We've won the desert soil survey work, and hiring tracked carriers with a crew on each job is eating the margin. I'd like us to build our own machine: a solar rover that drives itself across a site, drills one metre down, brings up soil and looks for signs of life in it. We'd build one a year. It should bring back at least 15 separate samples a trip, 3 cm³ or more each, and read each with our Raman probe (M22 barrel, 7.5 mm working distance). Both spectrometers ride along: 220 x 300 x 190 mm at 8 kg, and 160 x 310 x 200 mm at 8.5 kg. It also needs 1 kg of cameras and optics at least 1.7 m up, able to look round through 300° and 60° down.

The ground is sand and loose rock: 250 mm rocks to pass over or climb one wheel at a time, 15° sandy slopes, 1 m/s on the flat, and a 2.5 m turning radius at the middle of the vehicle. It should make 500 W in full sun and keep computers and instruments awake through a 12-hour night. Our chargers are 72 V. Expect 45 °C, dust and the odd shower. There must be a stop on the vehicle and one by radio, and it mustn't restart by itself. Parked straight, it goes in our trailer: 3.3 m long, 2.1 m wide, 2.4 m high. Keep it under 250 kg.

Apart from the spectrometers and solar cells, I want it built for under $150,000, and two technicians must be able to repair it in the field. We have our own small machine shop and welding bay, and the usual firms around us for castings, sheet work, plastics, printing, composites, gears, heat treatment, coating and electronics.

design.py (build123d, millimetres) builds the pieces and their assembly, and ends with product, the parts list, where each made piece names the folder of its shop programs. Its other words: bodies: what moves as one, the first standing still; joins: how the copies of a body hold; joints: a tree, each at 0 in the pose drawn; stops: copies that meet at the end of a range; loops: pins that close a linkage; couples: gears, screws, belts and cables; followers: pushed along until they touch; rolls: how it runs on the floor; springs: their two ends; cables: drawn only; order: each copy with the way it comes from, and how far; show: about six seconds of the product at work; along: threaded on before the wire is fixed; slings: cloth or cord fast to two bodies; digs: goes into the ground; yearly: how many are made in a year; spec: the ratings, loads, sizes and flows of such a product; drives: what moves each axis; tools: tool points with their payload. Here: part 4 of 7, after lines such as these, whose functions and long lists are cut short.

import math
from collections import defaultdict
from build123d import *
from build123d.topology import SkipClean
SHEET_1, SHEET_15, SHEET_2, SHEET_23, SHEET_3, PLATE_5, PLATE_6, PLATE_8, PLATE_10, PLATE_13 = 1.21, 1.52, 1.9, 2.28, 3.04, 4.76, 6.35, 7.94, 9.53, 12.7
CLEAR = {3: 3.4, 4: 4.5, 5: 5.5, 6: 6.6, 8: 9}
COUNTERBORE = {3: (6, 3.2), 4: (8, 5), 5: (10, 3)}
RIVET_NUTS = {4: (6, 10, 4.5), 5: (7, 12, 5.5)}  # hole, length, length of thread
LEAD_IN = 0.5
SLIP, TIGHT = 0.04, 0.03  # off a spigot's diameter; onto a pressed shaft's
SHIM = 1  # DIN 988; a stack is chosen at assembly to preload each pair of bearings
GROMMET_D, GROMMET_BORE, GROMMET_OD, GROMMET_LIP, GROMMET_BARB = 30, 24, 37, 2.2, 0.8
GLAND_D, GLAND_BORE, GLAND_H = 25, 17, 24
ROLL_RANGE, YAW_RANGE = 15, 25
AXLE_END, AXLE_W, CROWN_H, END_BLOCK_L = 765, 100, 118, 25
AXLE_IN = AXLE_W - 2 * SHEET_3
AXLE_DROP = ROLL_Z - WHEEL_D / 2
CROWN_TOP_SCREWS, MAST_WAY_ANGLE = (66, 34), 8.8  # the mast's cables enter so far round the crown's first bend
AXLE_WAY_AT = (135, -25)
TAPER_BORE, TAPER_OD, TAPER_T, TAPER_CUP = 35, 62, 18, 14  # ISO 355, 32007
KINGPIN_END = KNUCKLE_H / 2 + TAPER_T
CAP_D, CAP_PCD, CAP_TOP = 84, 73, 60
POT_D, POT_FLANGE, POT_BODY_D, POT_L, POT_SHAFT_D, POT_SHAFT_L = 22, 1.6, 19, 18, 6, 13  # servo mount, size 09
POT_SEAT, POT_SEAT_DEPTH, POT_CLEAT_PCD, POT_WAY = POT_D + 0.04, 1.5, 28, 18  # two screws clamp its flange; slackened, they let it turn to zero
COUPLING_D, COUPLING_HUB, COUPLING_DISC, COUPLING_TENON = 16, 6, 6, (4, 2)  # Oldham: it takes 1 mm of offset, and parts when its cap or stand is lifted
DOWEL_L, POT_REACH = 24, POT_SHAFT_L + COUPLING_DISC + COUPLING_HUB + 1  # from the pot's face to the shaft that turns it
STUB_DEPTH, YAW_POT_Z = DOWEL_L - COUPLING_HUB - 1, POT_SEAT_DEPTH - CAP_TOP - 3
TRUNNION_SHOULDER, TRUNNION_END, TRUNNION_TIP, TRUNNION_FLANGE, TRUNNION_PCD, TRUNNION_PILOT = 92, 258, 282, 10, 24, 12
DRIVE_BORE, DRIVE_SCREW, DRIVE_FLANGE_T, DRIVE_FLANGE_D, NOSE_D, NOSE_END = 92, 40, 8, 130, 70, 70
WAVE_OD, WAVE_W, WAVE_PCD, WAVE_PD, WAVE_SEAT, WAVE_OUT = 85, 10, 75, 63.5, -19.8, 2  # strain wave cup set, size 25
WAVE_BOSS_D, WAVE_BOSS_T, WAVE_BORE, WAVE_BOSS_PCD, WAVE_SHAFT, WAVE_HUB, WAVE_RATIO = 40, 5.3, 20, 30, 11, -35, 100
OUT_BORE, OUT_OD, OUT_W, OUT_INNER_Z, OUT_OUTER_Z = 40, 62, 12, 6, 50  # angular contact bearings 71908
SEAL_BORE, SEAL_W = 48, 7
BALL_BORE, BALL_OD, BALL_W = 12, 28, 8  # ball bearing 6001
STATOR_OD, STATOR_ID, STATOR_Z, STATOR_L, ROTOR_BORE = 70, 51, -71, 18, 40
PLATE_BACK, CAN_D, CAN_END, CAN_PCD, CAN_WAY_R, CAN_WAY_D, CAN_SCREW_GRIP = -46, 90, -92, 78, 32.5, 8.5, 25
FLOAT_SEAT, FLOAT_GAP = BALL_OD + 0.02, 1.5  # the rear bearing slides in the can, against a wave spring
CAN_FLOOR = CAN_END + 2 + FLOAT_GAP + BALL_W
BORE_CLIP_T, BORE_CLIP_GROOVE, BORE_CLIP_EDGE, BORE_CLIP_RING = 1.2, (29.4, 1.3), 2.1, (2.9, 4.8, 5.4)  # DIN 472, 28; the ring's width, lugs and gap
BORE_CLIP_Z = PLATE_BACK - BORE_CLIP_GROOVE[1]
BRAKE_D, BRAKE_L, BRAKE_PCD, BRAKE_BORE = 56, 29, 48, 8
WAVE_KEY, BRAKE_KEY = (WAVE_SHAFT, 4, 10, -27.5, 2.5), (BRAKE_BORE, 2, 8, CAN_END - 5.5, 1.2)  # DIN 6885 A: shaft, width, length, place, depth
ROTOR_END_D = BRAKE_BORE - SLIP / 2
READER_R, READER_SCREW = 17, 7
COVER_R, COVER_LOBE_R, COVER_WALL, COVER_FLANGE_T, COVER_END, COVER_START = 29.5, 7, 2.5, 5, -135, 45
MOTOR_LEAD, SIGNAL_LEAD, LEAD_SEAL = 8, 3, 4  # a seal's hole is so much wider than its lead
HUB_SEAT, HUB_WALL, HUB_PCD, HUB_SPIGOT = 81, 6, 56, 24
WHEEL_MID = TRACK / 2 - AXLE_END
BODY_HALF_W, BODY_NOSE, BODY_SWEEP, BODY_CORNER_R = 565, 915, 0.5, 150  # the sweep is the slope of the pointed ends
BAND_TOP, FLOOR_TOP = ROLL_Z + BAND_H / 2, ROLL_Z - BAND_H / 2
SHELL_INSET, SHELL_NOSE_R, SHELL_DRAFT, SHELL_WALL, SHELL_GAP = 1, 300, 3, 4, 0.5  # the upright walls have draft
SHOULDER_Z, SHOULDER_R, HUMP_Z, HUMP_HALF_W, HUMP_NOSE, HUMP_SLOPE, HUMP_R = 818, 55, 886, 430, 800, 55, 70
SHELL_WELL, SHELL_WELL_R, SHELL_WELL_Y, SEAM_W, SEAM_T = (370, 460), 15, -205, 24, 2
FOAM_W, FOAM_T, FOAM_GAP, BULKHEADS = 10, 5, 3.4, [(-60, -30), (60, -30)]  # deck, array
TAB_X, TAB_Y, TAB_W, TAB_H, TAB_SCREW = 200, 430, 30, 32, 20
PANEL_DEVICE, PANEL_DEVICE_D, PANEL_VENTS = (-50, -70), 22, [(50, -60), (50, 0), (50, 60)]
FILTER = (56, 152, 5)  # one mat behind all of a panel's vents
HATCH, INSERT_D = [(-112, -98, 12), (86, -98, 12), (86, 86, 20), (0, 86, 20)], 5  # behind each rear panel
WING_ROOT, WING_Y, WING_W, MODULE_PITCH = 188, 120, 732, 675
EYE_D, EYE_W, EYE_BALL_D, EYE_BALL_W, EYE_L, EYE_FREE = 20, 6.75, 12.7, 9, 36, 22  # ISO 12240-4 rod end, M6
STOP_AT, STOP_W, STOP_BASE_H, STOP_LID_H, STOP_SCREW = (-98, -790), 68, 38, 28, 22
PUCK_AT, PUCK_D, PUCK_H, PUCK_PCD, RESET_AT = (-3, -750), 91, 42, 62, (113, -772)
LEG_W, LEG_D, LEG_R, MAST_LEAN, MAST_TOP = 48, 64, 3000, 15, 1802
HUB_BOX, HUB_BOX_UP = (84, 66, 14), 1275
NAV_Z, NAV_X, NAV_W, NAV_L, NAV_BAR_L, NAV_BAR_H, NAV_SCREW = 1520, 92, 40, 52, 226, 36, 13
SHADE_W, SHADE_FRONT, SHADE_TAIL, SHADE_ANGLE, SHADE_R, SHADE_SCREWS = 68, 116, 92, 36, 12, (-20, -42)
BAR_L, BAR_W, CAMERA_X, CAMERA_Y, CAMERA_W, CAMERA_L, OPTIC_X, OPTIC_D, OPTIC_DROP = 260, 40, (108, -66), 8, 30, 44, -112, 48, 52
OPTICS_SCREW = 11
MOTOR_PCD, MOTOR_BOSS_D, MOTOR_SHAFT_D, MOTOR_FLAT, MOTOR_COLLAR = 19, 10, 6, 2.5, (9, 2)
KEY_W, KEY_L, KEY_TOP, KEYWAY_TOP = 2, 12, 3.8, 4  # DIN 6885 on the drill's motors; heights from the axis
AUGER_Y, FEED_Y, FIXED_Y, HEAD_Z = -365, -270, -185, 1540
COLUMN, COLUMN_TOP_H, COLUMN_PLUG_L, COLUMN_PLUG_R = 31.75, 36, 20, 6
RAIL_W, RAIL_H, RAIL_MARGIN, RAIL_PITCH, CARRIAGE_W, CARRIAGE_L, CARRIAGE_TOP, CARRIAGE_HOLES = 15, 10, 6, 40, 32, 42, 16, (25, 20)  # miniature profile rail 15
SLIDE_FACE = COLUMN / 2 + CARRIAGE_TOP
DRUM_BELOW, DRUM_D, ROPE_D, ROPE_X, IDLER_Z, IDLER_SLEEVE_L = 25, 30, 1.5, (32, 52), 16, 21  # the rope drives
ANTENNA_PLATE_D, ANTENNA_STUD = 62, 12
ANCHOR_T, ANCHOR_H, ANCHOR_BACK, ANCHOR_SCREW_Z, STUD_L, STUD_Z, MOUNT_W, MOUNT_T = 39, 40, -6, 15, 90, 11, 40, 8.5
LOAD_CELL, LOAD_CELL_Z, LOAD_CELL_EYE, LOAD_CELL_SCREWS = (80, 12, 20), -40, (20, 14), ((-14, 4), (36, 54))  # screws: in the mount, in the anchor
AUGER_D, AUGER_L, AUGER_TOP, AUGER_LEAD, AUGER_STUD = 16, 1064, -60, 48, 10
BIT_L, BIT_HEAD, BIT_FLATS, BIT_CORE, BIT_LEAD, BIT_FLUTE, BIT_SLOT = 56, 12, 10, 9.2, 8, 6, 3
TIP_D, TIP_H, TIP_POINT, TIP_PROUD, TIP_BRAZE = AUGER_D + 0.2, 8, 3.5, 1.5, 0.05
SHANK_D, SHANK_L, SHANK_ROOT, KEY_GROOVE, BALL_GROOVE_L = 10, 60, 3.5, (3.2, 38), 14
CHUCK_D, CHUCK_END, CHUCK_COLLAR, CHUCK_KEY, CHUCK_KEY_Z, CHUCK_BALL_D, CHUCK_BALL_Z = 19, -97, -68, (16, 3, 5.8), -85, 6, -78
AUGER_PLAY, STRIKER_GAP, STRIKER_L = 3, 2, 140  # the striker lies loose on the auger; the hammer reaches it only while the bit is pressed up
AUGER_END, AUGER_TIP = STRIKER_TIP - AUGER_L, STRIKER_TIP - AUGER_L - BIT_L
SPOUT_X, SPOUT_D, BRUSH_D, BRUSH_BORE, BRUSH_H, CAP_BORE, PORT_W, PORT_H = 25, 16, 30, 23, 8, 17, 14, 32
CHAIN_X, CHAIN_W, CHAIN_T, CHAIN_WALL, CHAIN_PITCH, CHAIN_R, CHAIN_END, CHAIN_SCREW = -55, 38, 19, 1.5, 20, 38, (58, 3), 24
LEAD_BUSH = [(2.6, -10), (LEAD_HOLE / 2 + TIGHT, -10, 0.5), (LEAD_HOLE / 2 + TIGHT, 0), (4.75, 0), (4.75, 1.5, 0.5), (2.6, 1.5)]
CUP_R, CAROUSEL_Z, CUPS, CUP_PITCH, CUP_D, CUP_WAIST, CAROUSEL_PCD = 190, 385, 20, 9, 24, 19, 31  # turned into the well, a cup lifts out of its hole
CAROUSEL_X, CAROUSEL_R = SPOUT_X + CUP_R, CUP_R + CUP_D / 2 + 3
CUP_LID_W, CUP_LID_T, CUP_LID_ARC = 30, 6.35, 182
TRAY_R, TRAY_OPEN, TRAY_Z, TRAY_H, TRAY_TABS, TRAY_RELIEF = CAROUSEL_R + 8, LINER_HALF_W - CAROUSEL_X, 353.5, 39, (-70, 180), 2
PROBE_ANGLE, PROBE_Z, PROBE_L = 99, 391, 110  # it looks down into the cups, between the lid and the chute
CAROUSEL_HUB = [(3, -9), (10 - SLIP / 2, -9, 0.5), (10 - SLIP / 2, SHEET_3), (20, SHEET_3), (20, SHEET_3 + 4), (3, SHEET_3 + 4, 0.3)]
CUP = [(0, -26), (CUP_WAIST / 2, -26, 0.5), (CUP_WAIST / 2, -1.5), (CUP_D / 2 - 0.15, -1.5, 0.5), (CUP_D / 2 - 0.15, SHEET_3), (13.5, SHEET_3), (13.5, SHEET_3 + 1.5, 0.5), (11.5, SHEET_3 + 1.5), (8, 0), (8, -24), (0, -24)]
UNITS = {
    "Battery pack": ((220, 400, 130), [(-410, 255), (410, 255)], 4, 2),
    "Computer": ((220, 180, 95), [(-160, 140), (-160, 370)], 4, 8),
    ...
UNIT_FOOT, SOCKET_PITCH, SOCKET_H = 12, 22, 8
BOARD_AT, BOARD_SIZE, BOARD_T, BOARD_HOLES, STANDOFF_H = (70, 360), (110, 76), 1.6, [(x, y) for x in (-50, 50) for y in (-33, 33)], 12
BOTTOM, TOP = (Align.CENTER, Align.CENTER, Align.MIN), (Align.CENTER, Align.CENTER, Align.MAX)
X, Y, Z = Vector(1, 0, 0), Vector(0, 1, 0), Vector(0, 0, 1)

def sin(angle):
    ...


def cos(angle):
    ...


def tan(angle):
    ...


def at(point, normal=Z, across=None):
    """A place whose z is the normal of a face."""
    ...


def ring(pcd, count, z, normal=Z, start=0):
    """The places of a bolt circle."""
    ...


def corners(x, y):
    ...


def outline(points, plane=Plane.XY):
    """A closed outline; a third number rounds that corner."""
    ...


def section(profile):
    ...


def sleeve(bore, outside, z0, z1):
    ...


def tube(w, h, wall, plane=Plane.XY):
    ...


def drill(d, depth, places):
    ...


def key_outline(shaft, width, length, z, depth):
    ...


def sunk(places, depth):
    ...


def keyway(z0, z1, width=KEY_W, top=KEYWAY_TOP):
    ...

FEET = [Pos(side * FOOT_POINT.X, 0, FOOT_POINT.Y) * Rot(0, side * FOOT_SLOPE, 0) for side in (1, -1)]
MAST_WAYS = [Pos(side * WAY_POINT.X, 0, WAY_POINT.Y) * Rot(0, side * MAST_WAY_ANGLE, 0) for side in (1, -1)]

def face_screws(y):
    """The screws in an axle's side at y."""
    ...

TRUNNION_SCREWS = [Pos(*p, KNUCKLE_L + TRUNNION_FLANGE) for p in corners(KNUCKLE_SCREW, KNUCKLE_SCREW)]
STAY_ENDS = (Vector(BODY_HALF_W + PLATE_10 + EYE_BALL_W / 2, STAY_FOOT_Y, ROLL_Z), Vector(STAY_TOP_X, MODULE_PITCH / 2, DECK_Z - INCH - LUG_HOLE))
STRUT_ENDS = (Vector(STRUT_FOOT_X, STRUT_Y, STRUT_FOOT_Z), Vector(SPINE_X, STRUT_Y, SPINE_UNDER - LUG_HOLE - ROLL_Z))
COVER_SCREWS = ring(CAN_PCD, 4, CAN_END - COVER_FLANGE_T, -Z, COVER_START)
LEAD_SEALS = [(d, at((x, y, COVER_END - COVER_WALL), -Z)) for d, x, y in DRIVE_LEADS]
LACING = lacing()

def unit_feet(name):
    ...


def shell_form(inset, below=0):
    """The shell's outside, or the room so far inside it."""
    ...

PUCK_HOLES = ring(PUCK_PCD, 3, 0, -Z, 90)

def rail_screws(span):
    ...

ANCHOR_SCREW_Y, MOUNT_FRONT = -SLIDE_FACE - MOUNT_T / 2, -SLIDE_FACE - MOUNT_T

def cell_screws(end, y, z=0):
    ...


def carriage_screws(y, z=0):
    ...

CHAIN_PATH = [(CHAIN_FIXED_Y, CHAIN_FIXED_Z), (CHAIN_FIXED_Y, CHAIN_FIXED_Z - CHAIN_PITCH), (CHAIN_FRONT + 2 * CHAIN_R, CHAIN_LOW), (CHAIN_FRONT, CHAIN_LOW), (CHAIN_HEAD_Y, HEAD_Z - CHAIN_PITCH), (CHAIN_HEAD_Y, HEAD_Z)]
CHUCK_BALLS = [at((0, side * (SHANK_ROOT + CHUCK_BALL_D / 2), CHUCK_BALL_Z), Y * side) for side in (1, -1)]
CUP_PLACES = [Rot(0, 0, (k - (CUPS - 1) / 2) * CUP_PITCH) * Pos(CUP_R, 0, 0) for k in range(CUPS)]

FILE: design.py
def make_carousel_disc():
    with BuildPart() as disc:
        with BuildSketch():
            Circle(CAROUSEL_R)
            with Locations((-26, 0)):
                Rectangle(CAROUSEL_R, 2 * CAROUSEL_R, align=(Align.MAX, Align.CENTER), mode=Mode.SUBTRACT)
            with PolarLocations(105, 4, -66, 176):
                Circle(32, mode=Mode.SUBTRACT)
            with Locations(*CUP_PLACES):
                Circle(CUP_D / 2, mode=Mode.SUBTRACT)
        extrude(amount=SHEET_3)
        drill(20.2, SHEET_3, [Pos(0, 0, SHEET_3)])
        drill(CLEAR[3], SHEET_3, ring(CAROUSEL_PCD, 3, SHEET_3, start=60))
    return disc.part


def make_carousel_hub():
    with BuildPart() as hub:
        revolve(section(CAROUSEL_HUB), Axis.Z)
        drill(3, 4, ring(CAROUSEL_PCD, 3, SHEET_3 + 4, start=60))
        drill(4, 10, [at((10, 0, -4.5), X)])
        keyway(CAROUSEL_HUB[0][1], CAROUSEL_HUB[-1][1])
    return hub.part


def make_sample_cup():
    with BuildPart() as cup:
        revolve(section(CUP), Axis.Z)
    return cup.part


def make_cup_lid():
    with BuildPart() as lid:
        revolve(Rot(0, 0, -CUP_LID_ARC / 2) * sleeve(2 * CUP_R - CUP_LID_W, 2 * CUP_R + CUP_LID_W, -CUP_LID_T, 0), Axis.Z, CUP_LID_ARC)
    return lid.part


TRAY_SCREW_Z = FLOOR_TOP - SHEET_23 - TAB_SCREW - TRAY_Z
TRAY_SCREWS = [at((x, side * (TRAY_R + SHEET_15), TRAY_SCREW_Z), Y * side, X * side) for side in (1, -1) for x in TRAY_TABS]
TRAY = Pos(CAROUSEL_X, AUGER_Y, TRAY_Z)


def make_cup_tray():
    """Three walls; it is open toward the drill."""
    t = SHEET_15
    wall = [(TRAY_R + t, 0, 2 * t), (TRAY_R + t, TRAY_H), (TRAY_R, TRAY_H), (TRAY_R, t, t)]
    with BuildPart() as tray:
        extrude(outline(wall + [(-p[0], *p[1:]) for p in wall[::-1]], Plane.YZ.offset(TRAY_OPEN)), TRAY_R - t - TRAY_RELIEF - TRAY_OPEN)
        extrude(outline(wall + [(0, t), (0, 0)], Plane.XZ), TRAY_R - t - TRAY_RELIEF, both=True)
        drill(CLEAR[4], t, TRAY_SCREWS)
    return tray.part


def make_stop_board():
    with BuildPart() as board:
        Box(*BOARD_SIZE, BOARD_T, align=BOTTOM)
        drill(3.2, BOARD_T, [Pos(*p, BOARD_T) for p in BOARD_HOLES])
    return board.part


# ---------------------------------------------------------------- Bought parts
CAP_HEADS = {3: (5.5, 2.5), 4: (7, 3), 5: (8.5, 4), 6: (10, 5), 8: (13, 6)}  # ISO 4762: head, key
BUTTON_HEADS = {3: (5.7, 1.65, 2), 4: (7.6, 2.2, 2.5), 5: (9.5, 2.75, 3), 6: (10.5, 3.3, 4)}  # ISO 7380: head, height, key
NUTS = {3: (5.5, 2.4), 4: (7, 3.2), 5: (8, 4.7), 6: (10, 5.2), 12: (15, 3), 22: (27, 4), 25: (32, 5)}  # across flats, height
LOCK_NUT_H = {3: 4, 4: 5, 5: 6.2}  # ISO 10511


def hexagon(across_flats, z):
    with BuildSketch(Plane.XY.offset(z)) as sketch:
        RegularPolygon(across_flats / 2, 6, major_radius=False)
    return sketch.sketch


def make_cap_screw(m, length):
    head, key = CAP_HEADS[m]
    with BuildPart() as screw:
        revolve(section([(0, -length), (m / 2, -length, 0.12 * m), (m / 2, 0), (head / 2, 0), (head / 2, m, 0.08 * m), (0, m)]), Axis.Z)
        extrude(hexagon(key, m), -0.55 * m, mode=Mode.SUBTRACT)
    return screw.part


def make_button_screw(m, length):
    head, height, key = BUTTON_HEADS[m]
    with BuildPart() as screw:
        revolve(section([(0, -length), (m / 2, -length, 0.12 * m), (m / 2, 0), (head / 2, 0), (head / 2, 0.15 * height), (0.42 * head, 0.55 * height), (0.68 * key, height), (0, height)]), Axis.Z)
        extrude(hexagon(key, height), -0.6 * height, mode=Mode.SUBTRACT)
    return screw.part


def make_set_screw(m, length):
    with BuildPart() as screw:
        revolve(section([(0, -length), (m / 2, -length, 0.12 * m), (m / 2, 0), (0, 0)]), Axis.Z)
        extrude(hexagon(m / 2, 0), -m / 2, mode=Mode.SUBTRACT)
    return screw.part


def make_nut(m):
    with BuildPart() as nut:
        extrude(hexagon(NUTS[m][0], 0), NUTS[m][1])
        Hole(m / 2)
    return nut.part


def make_lock_nut(m):
    with BuildPart() as nut:
        extrude(hexagon(NUTS[m][0], 0), NUTS[m][1])
        Cylinder(0.46 * NUTS[m][0], LOCK_NUT_H[m], align=BOTTOM)
        Hole(m / 2)
    return nut.part


def make_thin_nut(m):
    with BuildPart() as nut:
        extrude(hexagon(NUTS[m][0], 0), m / 2)
        Hole(m / 2)
    return nut.part


def make_rivet_nut(m):
    """As set, with its body swelled to the hole."""
    hole, length, thread = RIVET_NUTS[m]
    with BuildPart() as nut:
        revolve(section([(m / 2, -length), (hole / 2, -length, 0.3), (hole / 2, -LEAD_IN), (hole / 2 + LEAD_IN, 0), (m / 2 + 0.3, 0), (m / 2 + 0.3, thread - length), (m / 2, thread - length)]), Axis.Z)
    return nut.part


def make_grommet(wall, d=GROMMET_D, bore=GROMMET_BORE, od=GROMMET_OD):
    """Pushed in from one side, since the insides of axle and mast can't be reached."""
    hole, back = d / 2, -wall - GROMMET_LIP
    flange = [(bore / 2, GROMMET_LIP, 0.8), (od / 2, GROMMET_LIP, 0.8), (od / 2, 0), (hole, 0)]
    barb = [(hole, -wall), (hole + GROMMET_BARB, -wall), (hole - GROMMET_BARB, back), (bore / 2, back)]
    with BuildPart() as grommet:
        revolve(section(flange + barb), Axis.Z)
    return grommet.part


def make_blind_grommet():
    with BuildPart() as grommet:
        add(make_grommet(SHEET_3))
        Cylinder(GROMMET_BORE / 2, GROMMET_LIP / 2, align=BOTTOM)
    return grommet.part


def make_lead_seal(lead):
    return make_grommet(COVER_WALL, lead + LEAD_SEAL, lead, lead + 2 * LEAD_SEAL)


def make_cable_gland():
    with BuildPart() as gland:
        revolve(outline([(0, -9), (GLAND_D / 2, -9), (GLAND_D / 2, 0), (13.5, 0), (13.5, GLAND_H, 4), (0, GLAND_H)], Plane.XZ), Axis.Z)
        extrude(hexagon(29, 0), 5)
        Hole(GLAND_BORE / 2)
    return gland.part


def make_ring_screw():
    """Its ring hangs toward +x."""
    with BuildPart() as screw:
        revolve(section([(0, -16), (3, -16, 0.7), (3, 0), (5, 0), (5, 9, 1), (0, 9)]), Axis.Z)
        with Locations((13, 0, 6)):
            Torus(13, 0.9)
    return screw.part


def make_wave_spring():
    crests = lambda r: [(r * cos(a), r * sin(a), (FLOAT_GAP - 0.3) * (1 + cos(3 * a)) / 2) for a in range(0, 360, 15)]
    with BuildPart() as spring:
        extrude(Face.make_surface_from_curves(*[Edge.make_spline(crests(r), periodic=True) for r in (11.7, 13.7)]), 0.3, dir=Z)
    return spring.part


def make_circlip(groove, thickness):
    with BuildPart() as clip:
        with BuildSketch():
            with Locations((-0.6, 0)):
                Circle(groove / 2 + 1.9)
            with Locations(*[(groove / 2 + 1.6, side * 2.6) for side in (1, -1)]):
                Circle(2.2)
                Circle(1, mode=Mode.SUBTRACT)
            Circle(groove / 2, mode=Mode.SUBTRACT)
            Rectangle(groove, 1.2, align=(Align.MIN, Align.CENTER), mode=Mode.SUBTRACT)
        extrude(amount=thickness)
    return clip.part


def make_bore_circlip():
    r, (width, lug, gap) = BORE_CLIP_GROOVE[0] / 2, BORE_CLIP_RING
    with BuildPart() as clip:
        with BuildSketch():
            Circle(r)
            with Locations((0.2 * width, 0)):
                Circle(r - 0.8 * width, mode=Mode.SUBTRACT)
            with Locations(*[(r - lug / 2 - 1, side * (gap / 2 + 2)) for side in (1, -1)]):
                Circle(lug / 2)
                Circle(1, mode=Mode.SUBTRACT)
            Rectangle(r + 1, gap, align=(Align.MIN, Align.CENTER), mode=Mode.SUBTRACT)
        extrude(amount=BORE_CLIP_T)
    return clip.part


def make_ball(d):
    with BuildPart() as ball:
        Sphere(d / 2)
    return ball.part


def make_well_seal():
    with BuildPart() as seal:
        with BuildSketch():
            RectangleRounded(*[side + 2 * FOAM_W + 4 for side in SHELL_WELL], SHELL_WELL_R + FOAM_W)
            offset(amount=-FOAM_W, mode=Mode.SUBTRACT)
        extrude(amount=FOAM_T)
    return seal.part


def make_filter_mat():
    with BuildPart() as mat:
        Box(*FILTER, align=TOP)
    return mat.part


def make_seam_strip(fore):
    """Glued inside the right half, it laps under the left one."""
    with BuildPart() as strip:
        add(shell_form(SHELL_WALL, -SEAM_T))
        with Locations((0, SHELL_WELL_Y + fore * (SHELL_WELL[1] / 2 + FOAM_W + 3 + BODY_NOSE / 2), 0)):
            Box(SEAM_W, BODY_NOSE, HUMP_Z, align=BOTTOM, mode=Mode.INTERSECT)
        add(shell_form(SHELL_WALL + SEAM_T, 1), mode=Mode.SUBTRACT)
    return strip.part


def make_shim(shaft, outside):
    return make_washer(shaft + 0.1, outside - 0.1, SHIM)


def make_washer(bore, outside, thickness):
    with BuildPart() as washer:
        revolve(sleeve(bore, outside, 0, thickness), Axis.Z)
    return washer.part


def make_pin(d, z0, z1):
    with BuildPart() as pin:
        revolve(section([(0, z0), (d / 2, z0, d / 10), (d / 2, z1, d / 10), (0, z1)]), Axis.Z)
    return pin.part


def make_standoff():
    with BuildPart() as standoff:
        extrude(hexagon(5.5, 0), STANDOFF_H)
        Hole(1.5)
    return standoff.part


def make_insert():
    with BuildPart() as insert:
        revolve(sleeve(4, INSERT_D, -SHELL_WALL, 0), Axis.Z)
    return insert.part


def make_inner_ring(bore, outside, width):
    return make_washer(bore, bore + 0.32 * (outside - bore), width)


def make_outer_ring(bore, outside, width):
    """With its balls and shields."""
    inner, rim = bore / 2 + 0.16 * (outside - bore) + 0.05, outside / 2 - 0.16 * (outside - bore)
    with BuildPart() as outer:
        revolve(section([(inner, 0.3), (rim, 0.3), (rim, 0), (outside / 2, 0), (outside / 2, width), (rim, width), (rim, width - 0.3), (inner, width - 0.3)]), Axis.Z)
    return outer.part


def make_taper_cup():
    with BuildPart() as cup:
        revolve(section([(25, 0), (TAPER_OD / 2, 0, 0.6), (TAPER_OD / 2, TAPER_CUP), (29.2, TAPER_CUP)]), Axis.Z)
    return cup.part


def make_taper_cone():
    with BuildPart() as cone:
        revolve(section([(TAPER_BORE / 2, 0), (20.5, 0), (20.5, 1.5), (25.4, 1.5), (29.15, TAPER_CUP), (25, TAPER_CUP + 1.5), (24, TAPER_T), (TAPER_BORE / 2, TAPER_T, 0.6)]), Axis.Z)
    return cone.part


def make_shaft_seal():
    with BuildPart() as seal:
        revolve(section([(SEAL_BORE / 2, 1), (SEAL_BORE / 2 + 2, 0), (SEAL_BORE / 2 + 2, SEAL_W - 2), (OUT_OD / 2 - 1.5, SEAL_W - 2), (OUT_OD / 2 - 1.5, 0), (OUT_OD / 2, 0), (OUT_OD / 2, SEAL_W), (SEAL_BORE / 2 + 1, SEAL_W), (SEAL_BORE / 2, 2)]), Axis.Z)
    return seal.part


def make_circular_spline():
    with BuildPart() as spline:
        revolve(sleeve(WAVE_PD + 0.1, WAVE_OD, WAVE_SEAT - WAVE_W, WAVE_SEAT), Axis.Z)
        drill(CLEAR[4], WAVE_W, ring(WAVE_PCD, 16, WAVE_SEAT))
    return spline.part

def make_flexspline():
    r, rim = WAVE_PD / 2 - 0.2, WAVE_SEAT - WAVE_W
    with BuildPart() as cup:
        revolve(section([(WAVE_BORE / 2, WAVE_OUT), (WAVE_BOSS_D / 2, WAVE_OUT), (WAVE_BOSS_D / 2, WAVE_OUT - 0.6), (r, WAVE_OUT - 0.6, 2.5), (r, rim), (r - 1.1, rim), (r - 1.1, WAVE_OUT - 1.6, 2),
                         (WAVE_BOSS_D / 2, WAVE_OUT - 1.6), (WAVE_BOSS_D / 2, WAVE_OUT - WAVE_BOSS_T), (WAVE_BORE / 2, WAVE_OUT - WAVE_BOSS_T)]), Axis.Z)
        drill(CLEAR[6], WAVE_BOSS_T, ring(WAVE_BOSS_PCD, 8, WAVE_OUT))
    return cup.part


def make_wave_generator():
    back = WAVE_SEAT - WAVE_W + 0.3
    with BuildPart() as plug:
        revolve(section([(WAVE_SHAFT / 2, WAVE_HUB), (12.5, WAVE_HUB), (12.5, back), (24, back), (24, back + 2), (28, back + 2), (28, back), (30.2, back), (30.2, WAVE_SEAT), (WAVE_SHAFT / 2, WAVE_SEAT)]), Axis.Z)
        Box(WAVE_SHAFT / 2 + 1.8, WAVE_KEY[1], -4 * WAVE_HUB, align=(Align.MIN, Align.CENTER, Align.CENTER), mode=Mode.SUBTRACT)
    return plug.part


def make_key(sizes):
    with BuildPart() as key:
        extrude(key_outline(*sizes), sizes[1])
    return key.part


def make_motor_stator():
    with BuildPart() as stator:
        revolve(sleeve(STATOR_ID, STATOR_OD, STATOR_Z, STATOR_Z + STATOR_L), Axis.Z)
        revolve(sleeve(STATOR_ID + 2, STATOR_OD - 4, STATOR_Z - 5, STATOR_Z + STATOR_L + 5), Axis.Z)  # end windings
    return stator.part


def make_motor_rotor():
    return make_washer(ROTOR_BORE, STATOR_ID - 1.2, STATOR_L)


BRAKE_BACK = CAN_END - BRAKE_L
READER_SCREWS = [at((READER_R, side * READER_SCREW, BRAKE_BACK), -Z) for side in (1, -1)]


def make_brake_body():
    with BuildPart() as brake:
        revolve(section([(6, BRAKE_BACK), (BRAKE_D / 2, BRAKE_BACK, 0.5), (BRAKE_D / 2, CAN_END), (18.2, CAN_END), (18.2, CAN_END - 9), (6, CAN_END - 9)]), Axis.Z)
        drill(CLEAR[3], BRAKE_L, ring(BRAKE_PCD, 3, CAN_END, start=60))
        drill(3, 6, READER_SCREWS)
    return brake.part


def make_brake_disc():
    with BuildPart() as disc:
        revolve(section([(BRAKE_BORE / 2, CAN_END - 8.8), (18, CAN_END - 8.8), (18, CAN_END - 4), (7, CAN_END - 4), (7, CAN_END - 1), (BRAKE_BORE / 2, CAN_END - 1)]), Axis.Z)
        Box(BRAKE_BORE / 2 + 1, BRAKE_KEY[1], -4 * CAN_END, align=(Align.MIN, Align.CENTER, Align.CENTER), mode=Mode.SUBTRACT)
    return disc.part


ENCODER_SCREW = at((0, 10, 4), Y)


def make_encoder_ring():
    with BuildPart() as disc:
        revolve(sleeve(BRAKE_BORE, 20, 0, 8), Axis.Z)
        drill(3, 10, [ENCODER_SCREW])
    return disc.part


def make_encoder_reader():
    with BuildPart() as reader:
        with Locations((READER_R, 0, BRAKE_BACK)):
            Box(13, 22, 8, align=TOP)
        drill(CLEAR[3], 8, sunk(READER_SCREWS, -8))
    return reader.part


def make_pot_body():
    with BuildPart() as pot:
        revolve(section([(0, -POT_L), (POT_BODY_D / 2, -POT_L, 0.5), (POT_BODY_D / 2, -POT_FLANGE), (POT_D / 2, -POT_FLANGE), (POT_D / 2, 0), (POT_SHAFT_D / 2 + 0.05, 0), (POT_SHAFT_D / 2 + 0.05, -6), (0, -6)]), Axis.Z)
    return pot.part


COUPLING_SCREW = at((0, COUPLING_D / 2, -COUPLING_HUB / 2), Y)


def make_coupling_hub():
    with BuildPart() as hub:
        Cylinder(COUPLING_D / 2, COUPLING_HUB, align=TOP)
        Box(COUPLING_D - 1, *COUPLING_TENON, align=BOTTOM)
        Hole(POT_SHAFT_D / 2)
        drill(3, COUPLING_D / 2, [COUPLING_SCREW])
    return hub.part


def make_coupling_disc():
    with BuildPart() as disc:
        Cylinder(COUPLING_D / 2, COUPLING_DISC, align=BOTTOM)
        with Locations(Pos(), at(Z * COUPLING_DISC, -Z, Y)):
            Box(COUPLING_D, COUPLING_TENON[0], COUPLING_TENON[1] + 0.2, align=BOTTOM, mode=Mode.SUBTRACT)
    return disc.part


def make_rod_end():
    with BuildPart() as eye:
        Cylinder(EYE_D / 2, EYE_W, rotation=(90, 0, 0))
        Cylinder(3, EYE_L, align=BOTTOM)
        Sphere(EYE_BALL_D / 2 + 0.03, rotation=(90, 0, 0), mode=Mode.SUBTRACT)
    return eye.part


def make_rod_end_ball():
    with BuildPart() as ball:
        Sphere(EYE_BALL_D / 2)
        Box(EYE_BALL_D * 2, EYE_BALL_D * 2, EYE_BALL_W, mode=Mode.INTERSECT)
        Hole(3)
    return ball.part


def make_gear_motor(d, length, _):
    with BuildPart() as motor:
        revolve(section([(0, -length), (d / 2 - 1, -length, 0.5), (d / 2 - 1, -0.86 * length), (d / 2, -0.86 * length), (d / 2, -0.38 * length), (d / 2 - 0.5, -0.38 * length), (d / 2 - 0.5, -0.36 * length),
                         (d / 2, -0.36 * length), (d / 2, 0, 0.4), (MOTOR_BOSS_D / 2, 0), (MOTOR_BOSS_D / 2, 2), (MOTOR_SHAFT_D / 2 + 0.05, 2), (MOTOR_SHAFT_D / 2 + 0.05, -6), (0, -6)]), Axis.Z)
        drill(MOTOR_COLLAR[0] + 0.1, MOTOR_COLLAR[1] + 0.05, [Pos(0, 0, MOTOR_COLLAR[1] - 5.95)])
        drill(3, 7, ring(MOTOR_PCD, 3, 0, start=90))
    return motor.part


def make_motor_shaft(length):
    with BuildPart() as shaft:
        add(make_pin(MOTOR_SHAFT_D, -6, length))
        add(make_pin(MOTOR_COLLAR[0], -6, MOTOR_COLLAR[1] - 6))
        with Locations((MOTOR_FLAT, 0, length)):
            Box(1, MOTOR_SHAFT_D, min(length - 5, 15), align=(Align.MIN, Align.CENTER, Align.MAX), mode=Mode.SUBTRACT)
    return shaft.part


def make_keyed_shaft(length):
    with BuildPart() as shaft:
        add(make_pin(MOTOR_SHAFT_D, -6, length))
        add(make_pin(MOTOR_COLLAR[0], -6, MOTOR_COLLAR[1] - 6))
        extrude(key_outline(MOTOR_SHAFT_D, KEY_W, KEY_L, length - 2 - KEY_L / 2, MOTOR_SHAFT_D / 2 + KEY_W - KEY_TOP), KEY_W)
    return shaft.part


def lens(d, z0, z1):
    """A lens barrel with two adjusting rings and a sunk front glass."""
    step = (z1 - z0) / 6
    ribs = [(d / 2 - 1.5 * (k % 2 == 0), z0 + (k + end) * step) for k in range(6) for end in (0, 1)]
    return section([(0, z0), *ribs, (d / 2 - 2, z1), (d / 2 - 4, z1 - 4), (0, z1 - 3)])


def make_head_camera():
    """Looks along z, and hangs by its +y face."""
    with BuildPart() as camera:
        Box(CAMERA_W, CAMERA_W, CAMERA_L)
        chamfer(camera.edges().filter_by(Axis.Z), 2)
        revolve(lens(CAMERA_W - 1, CAMERA_L / 2, CAMERA_L / 2 + 36), Axis.Z)
        Cylinder(6, CAMERA_L / 2 + 16, align=TOP)
        drill(3, 6, [at((0, CAMERA_W / 2, CAMERA_Y + side * OPTICS_SCREW), Y) for side in (1, -1)])
    return camera.part


def make_fore_optic():
    with BuildPart() as optic:
        revolve(lens(OPTIC_D, 20, 122), Axis.Z)
        revolve(section([(0, -45), (4, -45), (4, -25), (OPTIC_D / 2 + 2, -25, 5), (OPTIC_D / 2 + 2, 20), (0, 20)]), Axis.Z)
        Box(18, OPTIC_DROP, 34, align=(Align.CENTER, Align.MIN, Align.CENTER))
        drill(3, 6, [at((0, OPTIC_DROP, side * OPTICS_SCREW), Y) for side in (1, -1)])
    return optic.part


def make_navigation_camera():
    with BuildPart() as camera:
        Box(NAV_W, NAV_W, NAV_L, align=BOTTOM)
        chamfer(camera.edges().filter_by(Axis.Z), 3)
        revolve(lens(NAV_W - 2, NAV_L, NAV_L + 36), Axis.Z)
        drill(4, 8, [at((side * NAV_SCREW, 0, 0), -Z) for side in (1, -1)])
        drill(3, 8, [at((0, NAV_W / 2, -y - PLATE_5), Y) for y in SHADE_SCREWS])
    return camera.part


def make_stop_base():
    with BuildPart() as base:
        Box(STOP_W, STOP_W, STOP_BASE_H, align=BOTTOM)
        fillet(base.edges().filter_by(Axis.Z), 7)
        with Locations(at((0, -STOP_W / 2, 14), -Y)):
            Cylinder(8, 16, align=BOTTOM)  # cable gland
        drill(4, 8, [at((side * STOP_SCREW, 0, 0), -Z) for side in (1, -1)])
    return base.part


def make_stop_lid():
    with BuildPart() as lid:
        Box(STOP_W, STOP_W, STOP_LID_H, align=BOTTOM)
        fillet(lid.edges().filter_by(Axis.Z), 7)
        fillet(lid.faces().sort_by(Axis.Z)[-1].edges(), 3)
        drill(22, 10, [Pos(0, 0, STOP_LID_H)])
    return lid.part


def make_stop_button():
    with BuildPart() as button:
        revolve(outline([(0, -10), (11, -10), (11, 0), (14, 0), (14, 20), (19, 22), (19, 31, 4), (0, 32)], Plane.XZ), Axis.Z)
    return button.part


def make_satellite_puck():
    with BuildPart() as puck:
        revolve(outline([(0, 0), (PUCK_D / 2, 0), (PUCK_D / 2 - 1, PUCK_H - 6, 16), (10, PUCK_H, 40), (0, PUCK_H)], Plane.XZ), Axis.Z)
        drill(4, 8, PUCK_HOLES)
    return puck.part


def make_well_plug():
    with BuildPart() as plug:
        revolve(outline([(0, -6), (6, -6), (6, 0), (10, 0), (10, 3, 2), (0, 3)], Plane.XZ), Axis.Z)
    return plug.part


def make_lead_bush():
    with BuildPart() as bush:
        revolve(section(LEAD_BUSH), Axis.Z)
    return bush.part


def make_reset_button():
    with BuildPart() as button:
        revolve(outline([(0, -20), (6, -20), (6, 0), (10, 0), (10, 3.5, 2), (6, 3.5), (6, 5, 1), (0, 5)], Plane.XZ), Axis.Z)
    return button.part


def make_antenna():
    with BuildPart() as antenna:
        revolve(section([(0, -ANTENNA_STUD), (3, -ANTENNA_STUD), (3, 0), (15, 0), (15, 38), (9, 58), (9, 447), (9.5, 447), (9.5, 482, 2), (0, 482)]), Axis.Z)
    return antenna.part


def make_panel_switch():
    with BuildPart() as switch:
        revolve(section([(0, -30), (PANEL_DEVICE_D / 2, -30), (PANEL_DEVICE_D / 2, 0), (24, 0), (24, 8, 2), (0, 8)]), Axis.Z)
        Box(44, 10, 24, align=BOTTOM)
    return switch.part


def make_panel_socket():
    with BuildPart() as socket:
        revolve(section([(0, -22), (PANEL_DEVICE_D / 2, -22), (PANEL_DEVICE_D / 2, 0), (17, 0), (17, 3), (13, 3), (13, 18, 1), (10, 18), (10, 6), (0, 6)]), Axis.Z)
    return socket.part


def make_bulkhead_plug():
    with BuildPart() as plug:
        revolve(section([(0, 6), (10, 6, 0.5), (10, 18), (14, 18), (14, 30, 2), (7, 30), (7, 24), (0, 24)]), Axis.Z)
    return plug.part


def make_raman_probe():
    """Its lens looks along -z; the nuts on its thread set the focus."""
    with BuildPart() as probe:
        revolve(section([(0, 3), (8, 3), (9, 0), (PANEL_DEVICE_D / 2, 0, 0.5), (PANEL_DEVICE_D / 2, 24), (15, 24), (15, PROBE_L - 12, 2), (5, PROBE_L - 12), (5, PROBE_L), (0, PROBE_L)]), Axis.Z)
    return probe.part


def sockets(name):
    """Where the plugs go in, on the unit's top."""
    height, count = UNITS[name][0][2], UNITS[name][3]
    rows = 1 + (count * SOCKET_PITCH > UNITS[name][0][0])
    return [Vector((k // rows - (count / rows - 1) / 2) * SOCKET_PITCH, (k % rows - (rows - 1) / 2) * SOCKET_PITCH, height + SOCKET_H) for k in range(count)]


def make_unit(name):
    length, width, height = UNITS[name][0]
    with BuildPart() as unit:
        Box(length, width, height, align=BOTTOM)
        chamfer(unit.edges().filter_by(Axis.Z), 4)
        if width >= 80:
            with Locations(*[(0, side * width * share, height) for side in (1, -1) for share in (0.25, 0.33, 0.41)]):
                Box(length - 16, 3, 6, align=BOTTOM)  # cooling ribs
        with Locations(*sockets(name)):
            Cylinder(9, SOCKET_H, align=TOP)
        drill(13, SOCKET_H - 2, sockets(name))
        drill(4, 8, [at((*p, 0), -Z) for p in unit_feet(name)])
    return unit.part


def make_rail(span):
    with BuildPart() as rail:
        with Locations((0, -COLUMN / 2, RAIL_MARGIN)):
            Box(RAIL_W, RAIL_H, span[1] - span[0] - 2 * RAIL_MARGIN, align=(Align.CENTER, Align.MAX, Align.MIN))
        with Locations(*[(side * RAIL_W / 2, -COLUMN / 2 - 6.3, 0) for side in (1, -1)]):
            Box(2.4, 2.4, span[1] - span[0], align=BOTTOM, mode=Mode.SUBTRACT)  # ball tracks
        holes = [at((0, -COLUMN / 2 - RAIL_H, z), -Y) for z in rail_screws(span)]
        drill(3.5, RAIL_H, holes)
        drill(6, 4.5, holes)
    return rail.part


def make_carriage():
    with BuildPart() as carriage:
        with Locations((0, -SLIDE_FACE, 0)):
            Box(CARRIAGE_W, CARRIAGE_TOP - 4, CARRIAGE_L, align=(Align.CENTER, Align.MIN, Align.CENTER))
        with Locations((0, -COLUMN / 2 - RAIL_H - 0.05, 0)):
            Box(RAIL_W + 0.1, RAIL_H, CARRIAGE_L, align=(Align.CENTER, Align.MIN, Align.CENTER), mode=Mode.SUBTRACT)
        with Locations(*[(side * RAIL_W / 2, -COLUMN / 2 - 6.3, 0) for side in (1, -1)]):
            Box(2.3, 2.3, CARRIAGE_L)  # balls
        drill(3, 5, carriage_screws(-SLIDE_FACE))
    return carriage.part


def make_idler_sheave():
    with BuildPart() as sheave:
        revolve(section([(6.05, -4), (18, -4), (18, -3), ((DRUM_D - ROPE_D) / 2, -1), ((DRUM_D - ROPE_D) / 2, 1), (18, 3), (18, 4), (6.05, 4)]), Axis.Z)
    return sheave.part


def make_load_cell():
    """In the feed column's axes; between its two pads it bends as a parallelogram."""
    length, thick, height = LOAD_CELL
    middle = (length - MOUNT_W) / 2
    with BuildPart() as cell:
        with Locations((middle, MOUNT_FRONT, 0)):
            Box(length, thick, height, align=(Align.CENTER, Align.MAX, Align.CENTER))
            Box(LOAD_CELL_EYE[0], 2, height, mode=Mode.SUBTRACT)
        with BuildSketch(Plane.XZ.offset(-MOUNT_FRONT)):
            with Locations((middle, 0)):
                SlotOverall(*LOAD_CELL_EYE)
        extrude(amount=thick, mode=Mode.SUBTRACT)
        drill(CLEAR[5], thick, cell_screws(0, MOUNT_FRONT - thick) + cell_screws(1, MOUNT_FRONT - thick))
    return cell.part


def flutes():
    with BuildSketch() as sketch:
        Circle(AUGER_D / 2)
        with PolarLocations(AUGER_D / 2 + 1.5, 3):
            Circle(4.5, mode=Mode.SUBTRACT)
    return sketch.face()


def make_auger():
    turns, shank = int((AUGER_L - SHANK_L - 20) // AUGER_LEAD), (SHANK_D - SLIP) / 2
    top, r, ball = turns * AUGER_LEAD, AUGER_D / 2 + 0.05, CHUCK_BALL_D / 2 + 0.03
    turn = Solid.extrude_linear_with_rotation(flutes(), (0, 0, 0), (0, 0, AUGER_LEAD), 360)
    with BuildPart() as ends:
        revolve(section([(0, -AUGER_STUD), (3, -AUGER_STUD, 0.7), (3, 0), (0, 0)]), Axis.Z)
        revolve(section([(0, top), (r, top), (r, AUGER_L - SHANK_L - 6), (shank, AUGER_L - SHANK_L), (shank, AUGER_L, 0.5), (0, AUGER_L)]), Axis.Z)
        with Locations((0, 0, AUGER_L)):
            with PolarLocations(SHANK_ROOT, 2):
                Box(SHANK_D, *KEY_GROOVE, align=(Align.MIN, Align.CENTER, Align.MAX), mode=Mode.SUBTRACT)
        for place in CHUCK_BALLS:  # the grooves' upper ends hang on the balls
            with Locations(place.position - Z * AUGER_END):
                Cylinder(ball, BALL_GROOVE_L, align=TOP, mode=Mode.SUBTRACT)
                with Locations(Pos(), Pos(0, 0, -BALL_GROOVE_L)):
                    Sphere(ball, mode=Mode.SUBTRACT)
    with SkipClean():
        return Part() + Solid.fuse(*ends.solids(), *[Pos(0, 0, k * AUGER_LEAD) * turn for k in range(turns)], glue=True)


def make_carbide_tip():
    with BuildPart() as tip:
        extrude(outline([(0, 0), (TIP_D / 2, TIP_POINT), (TIP_D / 2, TIP_H), (-TIP_D / 2, TIP_H), (-TIP_D / 2, TIP_POINT)], Plane.XZ), BIT_SLOT / 2 - TIP_BRAZE, both=True)
        for turn in (Rot(0, 0, 0), Rot(0, 0, 180)):  # each lip is backed off behind its edge
            lip = Plane(turn * at(Y * (TIP_BRAZE - BIT_SLOT / 2), (TIP_D / 2, 0, TIP_POINT), Y))
            extrude(outline([(0, 0), (BIT_SLOT, 0), (BIT_SLOT, BIT_SLOT * tan(25))], lip), TIP_D, mode=Mode.SUBTRACT)
        Cylinder(TIP_D / 2, TIP_H, align=BOTTOM, mode=Mode.INTERSECT)
    return tip.part


def make_auger_brush():
    lands = TIP_D / 2 + 0.05
    with BuildPart() as brush:
        revolve(section([(BRUSH_BORE / 2, 0), (BRUSH_D / 2, 0), (BRUSH_D / 2, BRUSH_H), (lands, BRUSH_H), (lands, BRUSH_H / 2), (BRUSH_BORE / 2, 1)]), Axis.Z)
    return brush.part


def make_striker():
    with BuildPart() as striker:
        revolve(section([(0, 0), (3, 0, 0.3), (3, STRIKER_L - 2.2), (4, STRIKER_L - 0.5), (4, STRIKER_L), (0, STRIKER_L)]), Axis.Z)
    return striker.part


def make_energy_chain():
    with BuildLine(Plane.YZ) as line:
        FilletPolyline(*CHAIN_PATH, radius=CHAIN_R)
    path = line.wire()
    along = lambda s: Plane(path.position_at(s / path.length), x_dir=X, z_dir=path.tangent_at(s / path.length)).location
    links = round((path.length - 2 * CHAIN_END[1]) / CHAIN_PITCH)
    joints = [along(CHAIN_END[1] + (path.length - 2 * CHAIN_END[1]) * (k + 0.5) / links) for k in range(links)]
    ends = [Pos(0, *CHAIN_PATH[k]) for k in (0, -1)]
    with BuildPart() as chain:
        sweep(tube(CHAIN_W, CHAIN_T, CHAIN_WALL, Plane(along(0))), path)
        with Locations(*[joint * Pos(0, side * CHAIN_T / 2, 0) for joint in joints for side in (1, -1)]):
            Box(CHAIN_W + 2, CHAIN_T / 2, 4, mode=Mode.SUBTRACT)  # between the links
        with Locations(*[end * Pos(side * (CHAIN_W + CHAIN_END[0] - 2) / 4, 0, 0) for end in ends for side in (1, -1)]):
            Box((CHAIN_END[0] - CHAIN_W + 2) / 2, CHAIN_T - 4, CHAIN_END[1], align=TOP)  # the end links' lugs
        drill(4, 0.5, [joint * at((side * CHAIN_W / 2, 0, 6), X * side) for joint in joints[:-1] for side in (1, -1)])  # pivots
        drill(CLEAR[3], CHAIN_END[1], [end * Pos(side * CHAIN_SCREW, 0, 0) for end in ends for side in (1, -1)])
    return chain.part


def make_camera_hub():
    with BuildPart() as hub:
        Box(*HUB_BOX, align=BOTTOM)
        chamfer(hub.edges().filter_by(Axis.Z), 3)
        drill(CLEAR[4], HUB_BOX[2], [Pos(side * LEG_W / 2, 0, HUB_BOX[2]) for side in (1, -1)])
    return hub.part


# ---------------------------------------------------------------- Where each copy goes, and in which order
PLACES, BODIES, JOINS = defaultdict(list), defaultdict(list, frame=[]), []
JOINTS, COUPLES, DRIVES, LOOPS, STOPS, SPRINGS = [], [], [], [], [], []


def join(first, others, kind):
    JOINS.extend([first, other, kind] for other in ([others] if isinstance(others, str) else others))


class Bench:
    """A group that is built aside. Places and ways are given in its own axes."""

    def __init__(self, name, body, axes=Pos()):
        self.name, self.body, self.axes, self.steps = name, body, axes, []

    def point(self, point):
        return (self.axes * Pos(point)).position

    def way(self, way):
        return (self.point(way) - self.point((0, 0, 0))).normalized()

    def copy(self, piece, place=Pos(), body=None):
        PLACES[piece].append(self.axes * place)
        BODIES[body or self.body].append(name := f"{piece}-{len(PLACES[piece])}")
        return name

    def step(self, names, way=None, travel=60):
        if isinstance(way, list):
            self.steps.append({"put": names, "path": [self.way(move) * move.length for move in way]})
        else:
            self.steps.append({"put": names, **({"from": self.way(way), "travel": travel} if way else {})})

    def put(self, piece, place=Pos(), way=None, travel=60, body=None):
        self.step([name := self.copy(piece, place, body)], way, travel)
        return name

    def several(self, piece, places, way, travel=60, body=None):
        self.step(names := [self.copy(piece, place, body) for place in places], way, travel)
        return names

    def fasten(self, piece, places, body=None):
        """Screws or nuts, each along its own axis."""
        ways = defaultdict(list)
        for place in places:
            ways[tuple(round(v, 6) for v in Plane(place).z_dir)].append(place)
        length = float(piece.rpartition("x")[2]) if "x" in piece.split()[-1] else 20
        return [name for way, same in ways.items() for name in self.several(piece, same, way, length + 6, body)]

    def rivet(self, m, host, places):
        """Blind rivet nuts, set in a thin wall."""
        join(host, self.fasten(f"Rivet nut M{m}", places), "crimp")

    def grommet(self, kind, host, places):
        join(host, self.fasten(f"{kind} grommet", places), "snap")

    def nutted(self, piece, nut, places, wall):
        """Through a wall, with a nut behind it."""
        for place in places:
            self.put(piece, place, Plane(place).z_dir, 40)
        self.fasten(nut, [place * at(Z * -wall, -Z) for place in places])

    def pair(self, fixed, moving, place, bodies, way, travel=60):
        """The two parts of a bought unit that turns."""
        self.step(names := [self.copy(piece, place, body) for piece, body in zip((fixed, moving), bodies)], way, travel)
        return names

    def bearing(self, kind, place, housing, housing_body, shaft_body, way, travel=40):
        outer, inner = self.pair(f"{kind} outer ring", f"{kind} inner ring", place, (housing_body, shaft_body), way, travel)
        join(outer, housing, "press")
        return inner

    def take(self, group, way=None, travel=100):
        self.steps.append({"group": group.name, "steps": group.steps})
        self.step([f"@{group.name}"], way, travel)

    def joint(self, name, on, point, axis, kind="hinge", **words):
        JOINTS.append({"name": name, "type": kind, "on": on, "moves": name, "at": self.point(point), "axis": self.way(axis), **words})


def laced_wheel(name, axes):
    wheel = Bench(f"{name} laced", name, axes)
    wheel.put("Hub")
    for _, place, _ in LACING:
        wheel.put("Spoke", place, Plane(place).x_dir, 12)
    rim = wheel.put("Rim", way=Z, travel=80)
    for _, _, place in LACING:
        wheel.put("Spoke nipple", place, Plane(place).z_dir, 30)
    tyre = wheel.put("Tyre", Pos(0, 0, WHEEL_MID), Z, 80)
    join(tyre, rim, "press")  # air pressure holds the beads on the rim
    return wheel, tyre


def wheel_drive(wheel, axle, axes):
    """Encoder, brake, motor, reducer and output bearings as one cartridge."""
    rotor = f"{wheel} rotor"
    drive = Bench(f"{wheel} drive", axle, axes)
    housing = drive.put("Drive housing")
    cones = [drive.bearing("Output bearing", Pos(0, 0, OUT_INNER_Z), housing, axle, wheel, -Z, 60), drive.bearing("Output bearing", Pos(0, 0, OUT_OUTER_Z), housing, axle, wheel, Z)]
    drive.put("Output shim", Pos(0, 0, OUT_OUTER_Z + OUT_W), Z, body=wheel)
    join(drive.put("Shaft seal", Pos(0, 0, NOSE_END - SEAL_W), Z), housing, "press")
    join(drive.put("Output shaft", way=Z, travel=90, body=wheel), cones, "press")
    drive.put("Clamp ring", way=-Z, body=wheel)
    flexspline = drive.put("Flexspline", way=-Z, body=wheel)
    washer_z = WAVE_OUT - WAVE_BOSS_T - SHEET_23
    drive.put("Boss washer", Pos(0, 0, washer_z), -Z, body=wheel)
    drive.fasten("Alloy screw M6x20", ring(WAVE_BOSS_PCD, 8, washer_z, -Z), wheel)
    drive.put("Circular spline", way=-Z)

    core = Bench(f"{wheel} rotor group", rotor, axes)
    shaft = core.put("Rotor shaft")
    magnets = core.put("Motor rotor", Pos(0, 0, STATOR_Z), -Z, 70)
    join(magnets, shaft, "glue")
    _, rear = core.pair("Ball bearing outer ring", "Ball bearing inner ring", Pos(0, 0, CAN_FLOOR - BALL_W), (axle, rotor), -Z)
    plate = Bench(f"{wheel} motor plate", axle, axes)
    carrier = plate.put("Motor plate")
    front = plate.bearing("Ball bearing", Pos(0, 0, PLATE_BACK), carrier, axle, rotor, -Z)
    join(carrier, plate.put("Bore circlip", Pos(0, 0, BORE_CLIP_Z), -Z, 20), "snap")
    core.take(plate, Z, 40)
    join(shaft, [front, rear], "press")
    join(shaft, [core.put("Key", way=[X * 5, Z * 40]), core.put("Brake key", way=X)], "press")
    generator = core.put("Wave generator", way=Z, travel=30)
    core.put("Shaft washer", Pos(0, 0, WAVE_SEAT), Z)
    core.fasten("Cap screw M3x8", [Pos(0, 0, WAVE_SEAT + 1)])
    drive.take(core, -Z, 40)
    drive.fasten("Alloy screw M4x30", sunk(ring(WAVE_PCD, 8, PLATE_BACK, -Z), COUNTERBORE[4][1]))

    can = Bench(f"{wheel} motor can", axle, axes)
    shell = can.put("Motor can")
    can.put("Wave spring", Pos(0, 0, CAN_END + 2), Z)
    stator = can.put("Motor stator", way=Z)
    join(stator, shell, "glue")
    drive.take(can, -Z, 100)
    drive.fasten("Cap screw M3x30", ring(CAN_PCD, 4, PLATE_BACK - CAN_SCREW_GRIP, -Z, 22.5))
    drive.pair("Brake body", "Brake disc", Pos(), (axle, rotor), -Z)
    drive.fasten("Cap screw M3x35", ring(BRAKE_PCD, 3, BRAKE_BACK, -Z, 60))
    drive.put("Encoder ring", Pos(0, 0, BRAKE_BACK - 9), -Z, body=rotor)
    drive.fasten("Set screw M3x5", sunk([Pos(0, 0, BRAKE_BACK - 9) * ENCODER_SCREW], 5 - ROTOR_END_D / 2), rotor)
    drive.put("Encoder reader", way=-Z)
    drive.fasten("Cap screw M3x12", sunk(READER_SCREWS, -8))
    cover = Bench(f"{wheel} cover", axle, axes)
    hood = cover.put("Drive cover")
    for d, place in LEAD_SEALS:
        cover.grommet("Motor lead" if d == MOTOR_LEAD else "Signal lead", hood, [place])
    join(hood, cover.put("Drive gasket", way=Z, travel=20), "glue")
    drive.take(cover, -Z, 50)
    drive.fasten("Button screw M3x12", COVER_SCREWS)

    drive.joint(wheel, axle, (0, 0, WHEEL_MID), Z * drive.way(Z).X)
    drive.joint(rotor, axle, (0, 0, STATOR_Z), Z * drive.way(Z).X)
    COUPLES.append({"follows": rotor, "drive": wheel, "ratio": -WAVE_RATIO, "between": [generator, flexspline], "unit": True})
    DRIVES.append({"joint": wheel, "by": [stator, magnets], "rated": 87, "peak": 204, "speed": 192, "brake": True})
    return drive


def coupling_hub(bench, place):
    bench.put("Coupling hub", place, Plane(place).z_dir, 30)
    bench.fasten("Set screw M3x5", [place * COUPLING_SCREW])


def stub(bench, host, face, body):
    """A dowel in a pivot's end, with one hub of the coupling; face is that of the potentiometer."""
    end = Bench(f"stub {len(PLACES['Potentiometer']) + 1}", body, bench.axes * face * Pos(0, 0, POT_SHAFT_L + COUPLING_DISC))
    join(host, end.put("Dowel"), "press")
    coupling_hub(end, at((0, 0, 0), -Z, Y))
    bench.take(end, -Plane(face).z_dir, 40)


def potentiometer(bench, name, face, bodies):
    """With the rest of its coupling, and the two screws that clamp its flange."""
    sensor = Bench(name, bodies[1], bench.axes * face)
    sensor.pair("Potentiometer", "Potentiometer shaft", Pos(), bodies, Z)
    coupling_hub(sensor, Pos(0, 0, POT_SHAFT_L))
    sensor.put("Coupling disc", Pos(0, 0, POT_SHAFT_L), Z)
    bench.take(sensor, -Plane(face).z_dir, 40)
    bench.fasten("Button screw M4x8", [face * p for p in ring(POT_CLEAT_PCD, 2, -POT_FLANGE, -Z)], bodies[0])


TYRES, DRIVE_AXES, YAW_POT, ROLL_POT = [], {}, Pos(0, 0, YAW_POT_Z), at(Y * (TRUNNION_TIP + POT_REACH), -Y, X)
ROLL_BEARINGS = [at(Y * (TRUNNION_SHOULDER + TAPER_T), -Y), at(Y * (TRUNNION_END - SHIM - TAPER_T), Y)]

def axle_group(end, axes):
    axle, roll = f"{end} yaw", f"{end} roll"
    beam = Bench(f"{end} axle", axle, axes)
    front = beam.put("Axle front", Pos(0, -AXLE_W / 2, 0))
    block = beam.put("Crown block", way=Y, travel=110)
    for foot in FEET:
        beam.put("Foot block", foot * Pos(0, 0, -SHEET_3), Y, 110)
    strips = [beam.put("Axle mast top" if end == "front" else "Axle top", way=Z), beam.put("Axle bottom", way=-Z)]
    back = beam.put("Axle back", Pos(0, AXLE_IN / 2, 0), Y)
    join(front, strips, "weld")  # TIG, outside corners
    join(back, strips, "weld")
    join(strips[0], beam.put("Crown plate", Pos(0, 0, CROWN_H / 2), Z), "weld")
    beam.fasten("Button screw M5x12", face_screws(-AXLE_W / 2) + face_screws(AXLE_W / 2) + [Pos(*p, CROWN_H / 2) for p in corners(*CROWN_TOP_SCREWS)])
    sides = {side: at((side * AXLE_END, 0, -AXLE_DROP), X * side, -Z) for side in (1, -1)}
    for side, place in sides.items():
        join(beam.put("Axle end", place, X * side), [front, back, *strips], "weld")
    beam.grommet("Wall", back, [at((hand * AXLE_WAY_AT[0], AXLE_W / 2, AXLE_WAY_AT[1]), Y) for hand in (1, -1)])
    if end == "front":  # only the right leg carries cables
        beam.grommet("Blind", strips[0], MAST_WAYS[:1])
        beam.grommet("Wall", strips[0], MAST_WAYS[1:])

    knuckle = Bench(f"{end} knuckle", roll, axes)
    eye = knuckle.put("Knuckle")
    trunnion = knuckle.put("Trunnion", Rot(-90, 0, 0), Y)
    join(trunnion, knuckle.several("Dowel", [Rot(-90, 0, 0) * p for p in sunk(ring(TRUNNION_PCD, 2, TRUNNION_END), 12)], Y, 30), "press")
    knuckle.fasten("Cap screw M8x25", [Rot(-90, 0, 0) * p for p in TRUNNION_SCREWS])
    join(trunnion, knuckle.put("Pivot bearing inner ring", ROLL_BEARINGS[0], Y, TRUNNION_TIP - TRUNNION_SHOULDER + 10), "press")
    beam.take(knuckle, Y, 100)
    kingpin = beam.put("Kingpin", way=Z, travel=120, body=roll)
    join(kingpin, eye, "press")
    for side in (1, -1):
        join(kingpin, beam.bearing("Pivot bearing", at(Z * side * KINGPIN_END, Z * -side), block, axle, roll, Z * side), "press")
    stub(beam, kingpin, YAW_POT, roll)
    for side in (1, -1):
        beam.put("Kingpin shim", at(Z * side * KINGPIN_END, Z * side), Z * side)
    beam.put("Pivot cap", way=Z)
    beam.put("Sensor cap", Rot(180, 0, 0), -Z)
    beam.fasten("Button screw M4x12", ring(CAP_PCD, 4, CAP_TOP, start=45) + ring(CAP_PCD, 4, -CAP_TOP, -Z, 45))
    potentiometer(beam, f"{end} yaw sensor", YAW_POT, (axle, roll))
    beam.joint(roll, "frame", (0, 0, 0), Y * beam.way(Y).Y, range=[-ROLL_RANGE, ROLL_RANGE])
    beam.joint(axle, roll, (0, 0, 0), Z, range=[-YAW_RANGE, YAW_RANGE])
    STOPS.extend({"joint": axle, "at": side * YAW_RANGE, "between": [block, eye]} for side in (1, -1))

    for side, place in sides.items():
        name = f"{end} {'left' if beam.way(X * side).X > 0 else 'right'} wheel"
        DRIVE_AXES[name] = axes * place
        beam.take(wheel_drive(name, axle, axes * place), X * side, 150)
        beam.fasten("Cap screw M6x20", [place * Pos(*p, DRIVE_FLANGE_T) for p in corners(DRIVE_SCREW, DRIVE_SCREW)])
        wheel, tyre = laced_wheel(name, axes * place)
        TYRES.append([name, tyre])
        beam.take(wheel, X * side, 100)
        beam.fasten("Hub screw M6x16", [place * p for p in ring(HUB_PCD, 6, HUB_SEAT + HUB_WALL)], name)
    return beam, trunnion


def tie(name, rod, ends, pins, bodies=("frame",) * 3):
    """A rod with its two rod ends and their jam nuts; pins are the ways in which the heads of their screws face."""
    group, along = Bench(name, bodies[1]), (ends[1] - ends[0]).normalized()
    group.put(rod, at(ends[0], along))
    for end, pin, way, body in zip(ends, pins, (along, -along), bodies[::2]):
        group.put("Thin nut M6", at(end + way * EYE_FREE, -way, pin.cross(way)), -way, 20)
        group.step([group.copy("Rod end", at(end, way, pin.cross(way))), group.copy("Rod end ball", at(end, pin), body)], -way, 25)
    return group


def pin_heads(ends, pins):
    return [at(end + pin * EYE_BALL_W / 2, pin, X if pin == Z else -Z) for end, pin in zip(ends, pins)]


def stay_ends(hand, fore):
    return [Vector(hand * p.X, WING_Y + fore * p.Y, p.Z) for p in STAY_ENDS]


def strut_ends(axes, side):
    return [(axes * Pos(side * p.X, p.Y, p.Z)).position for p in STRUT_ENDS]
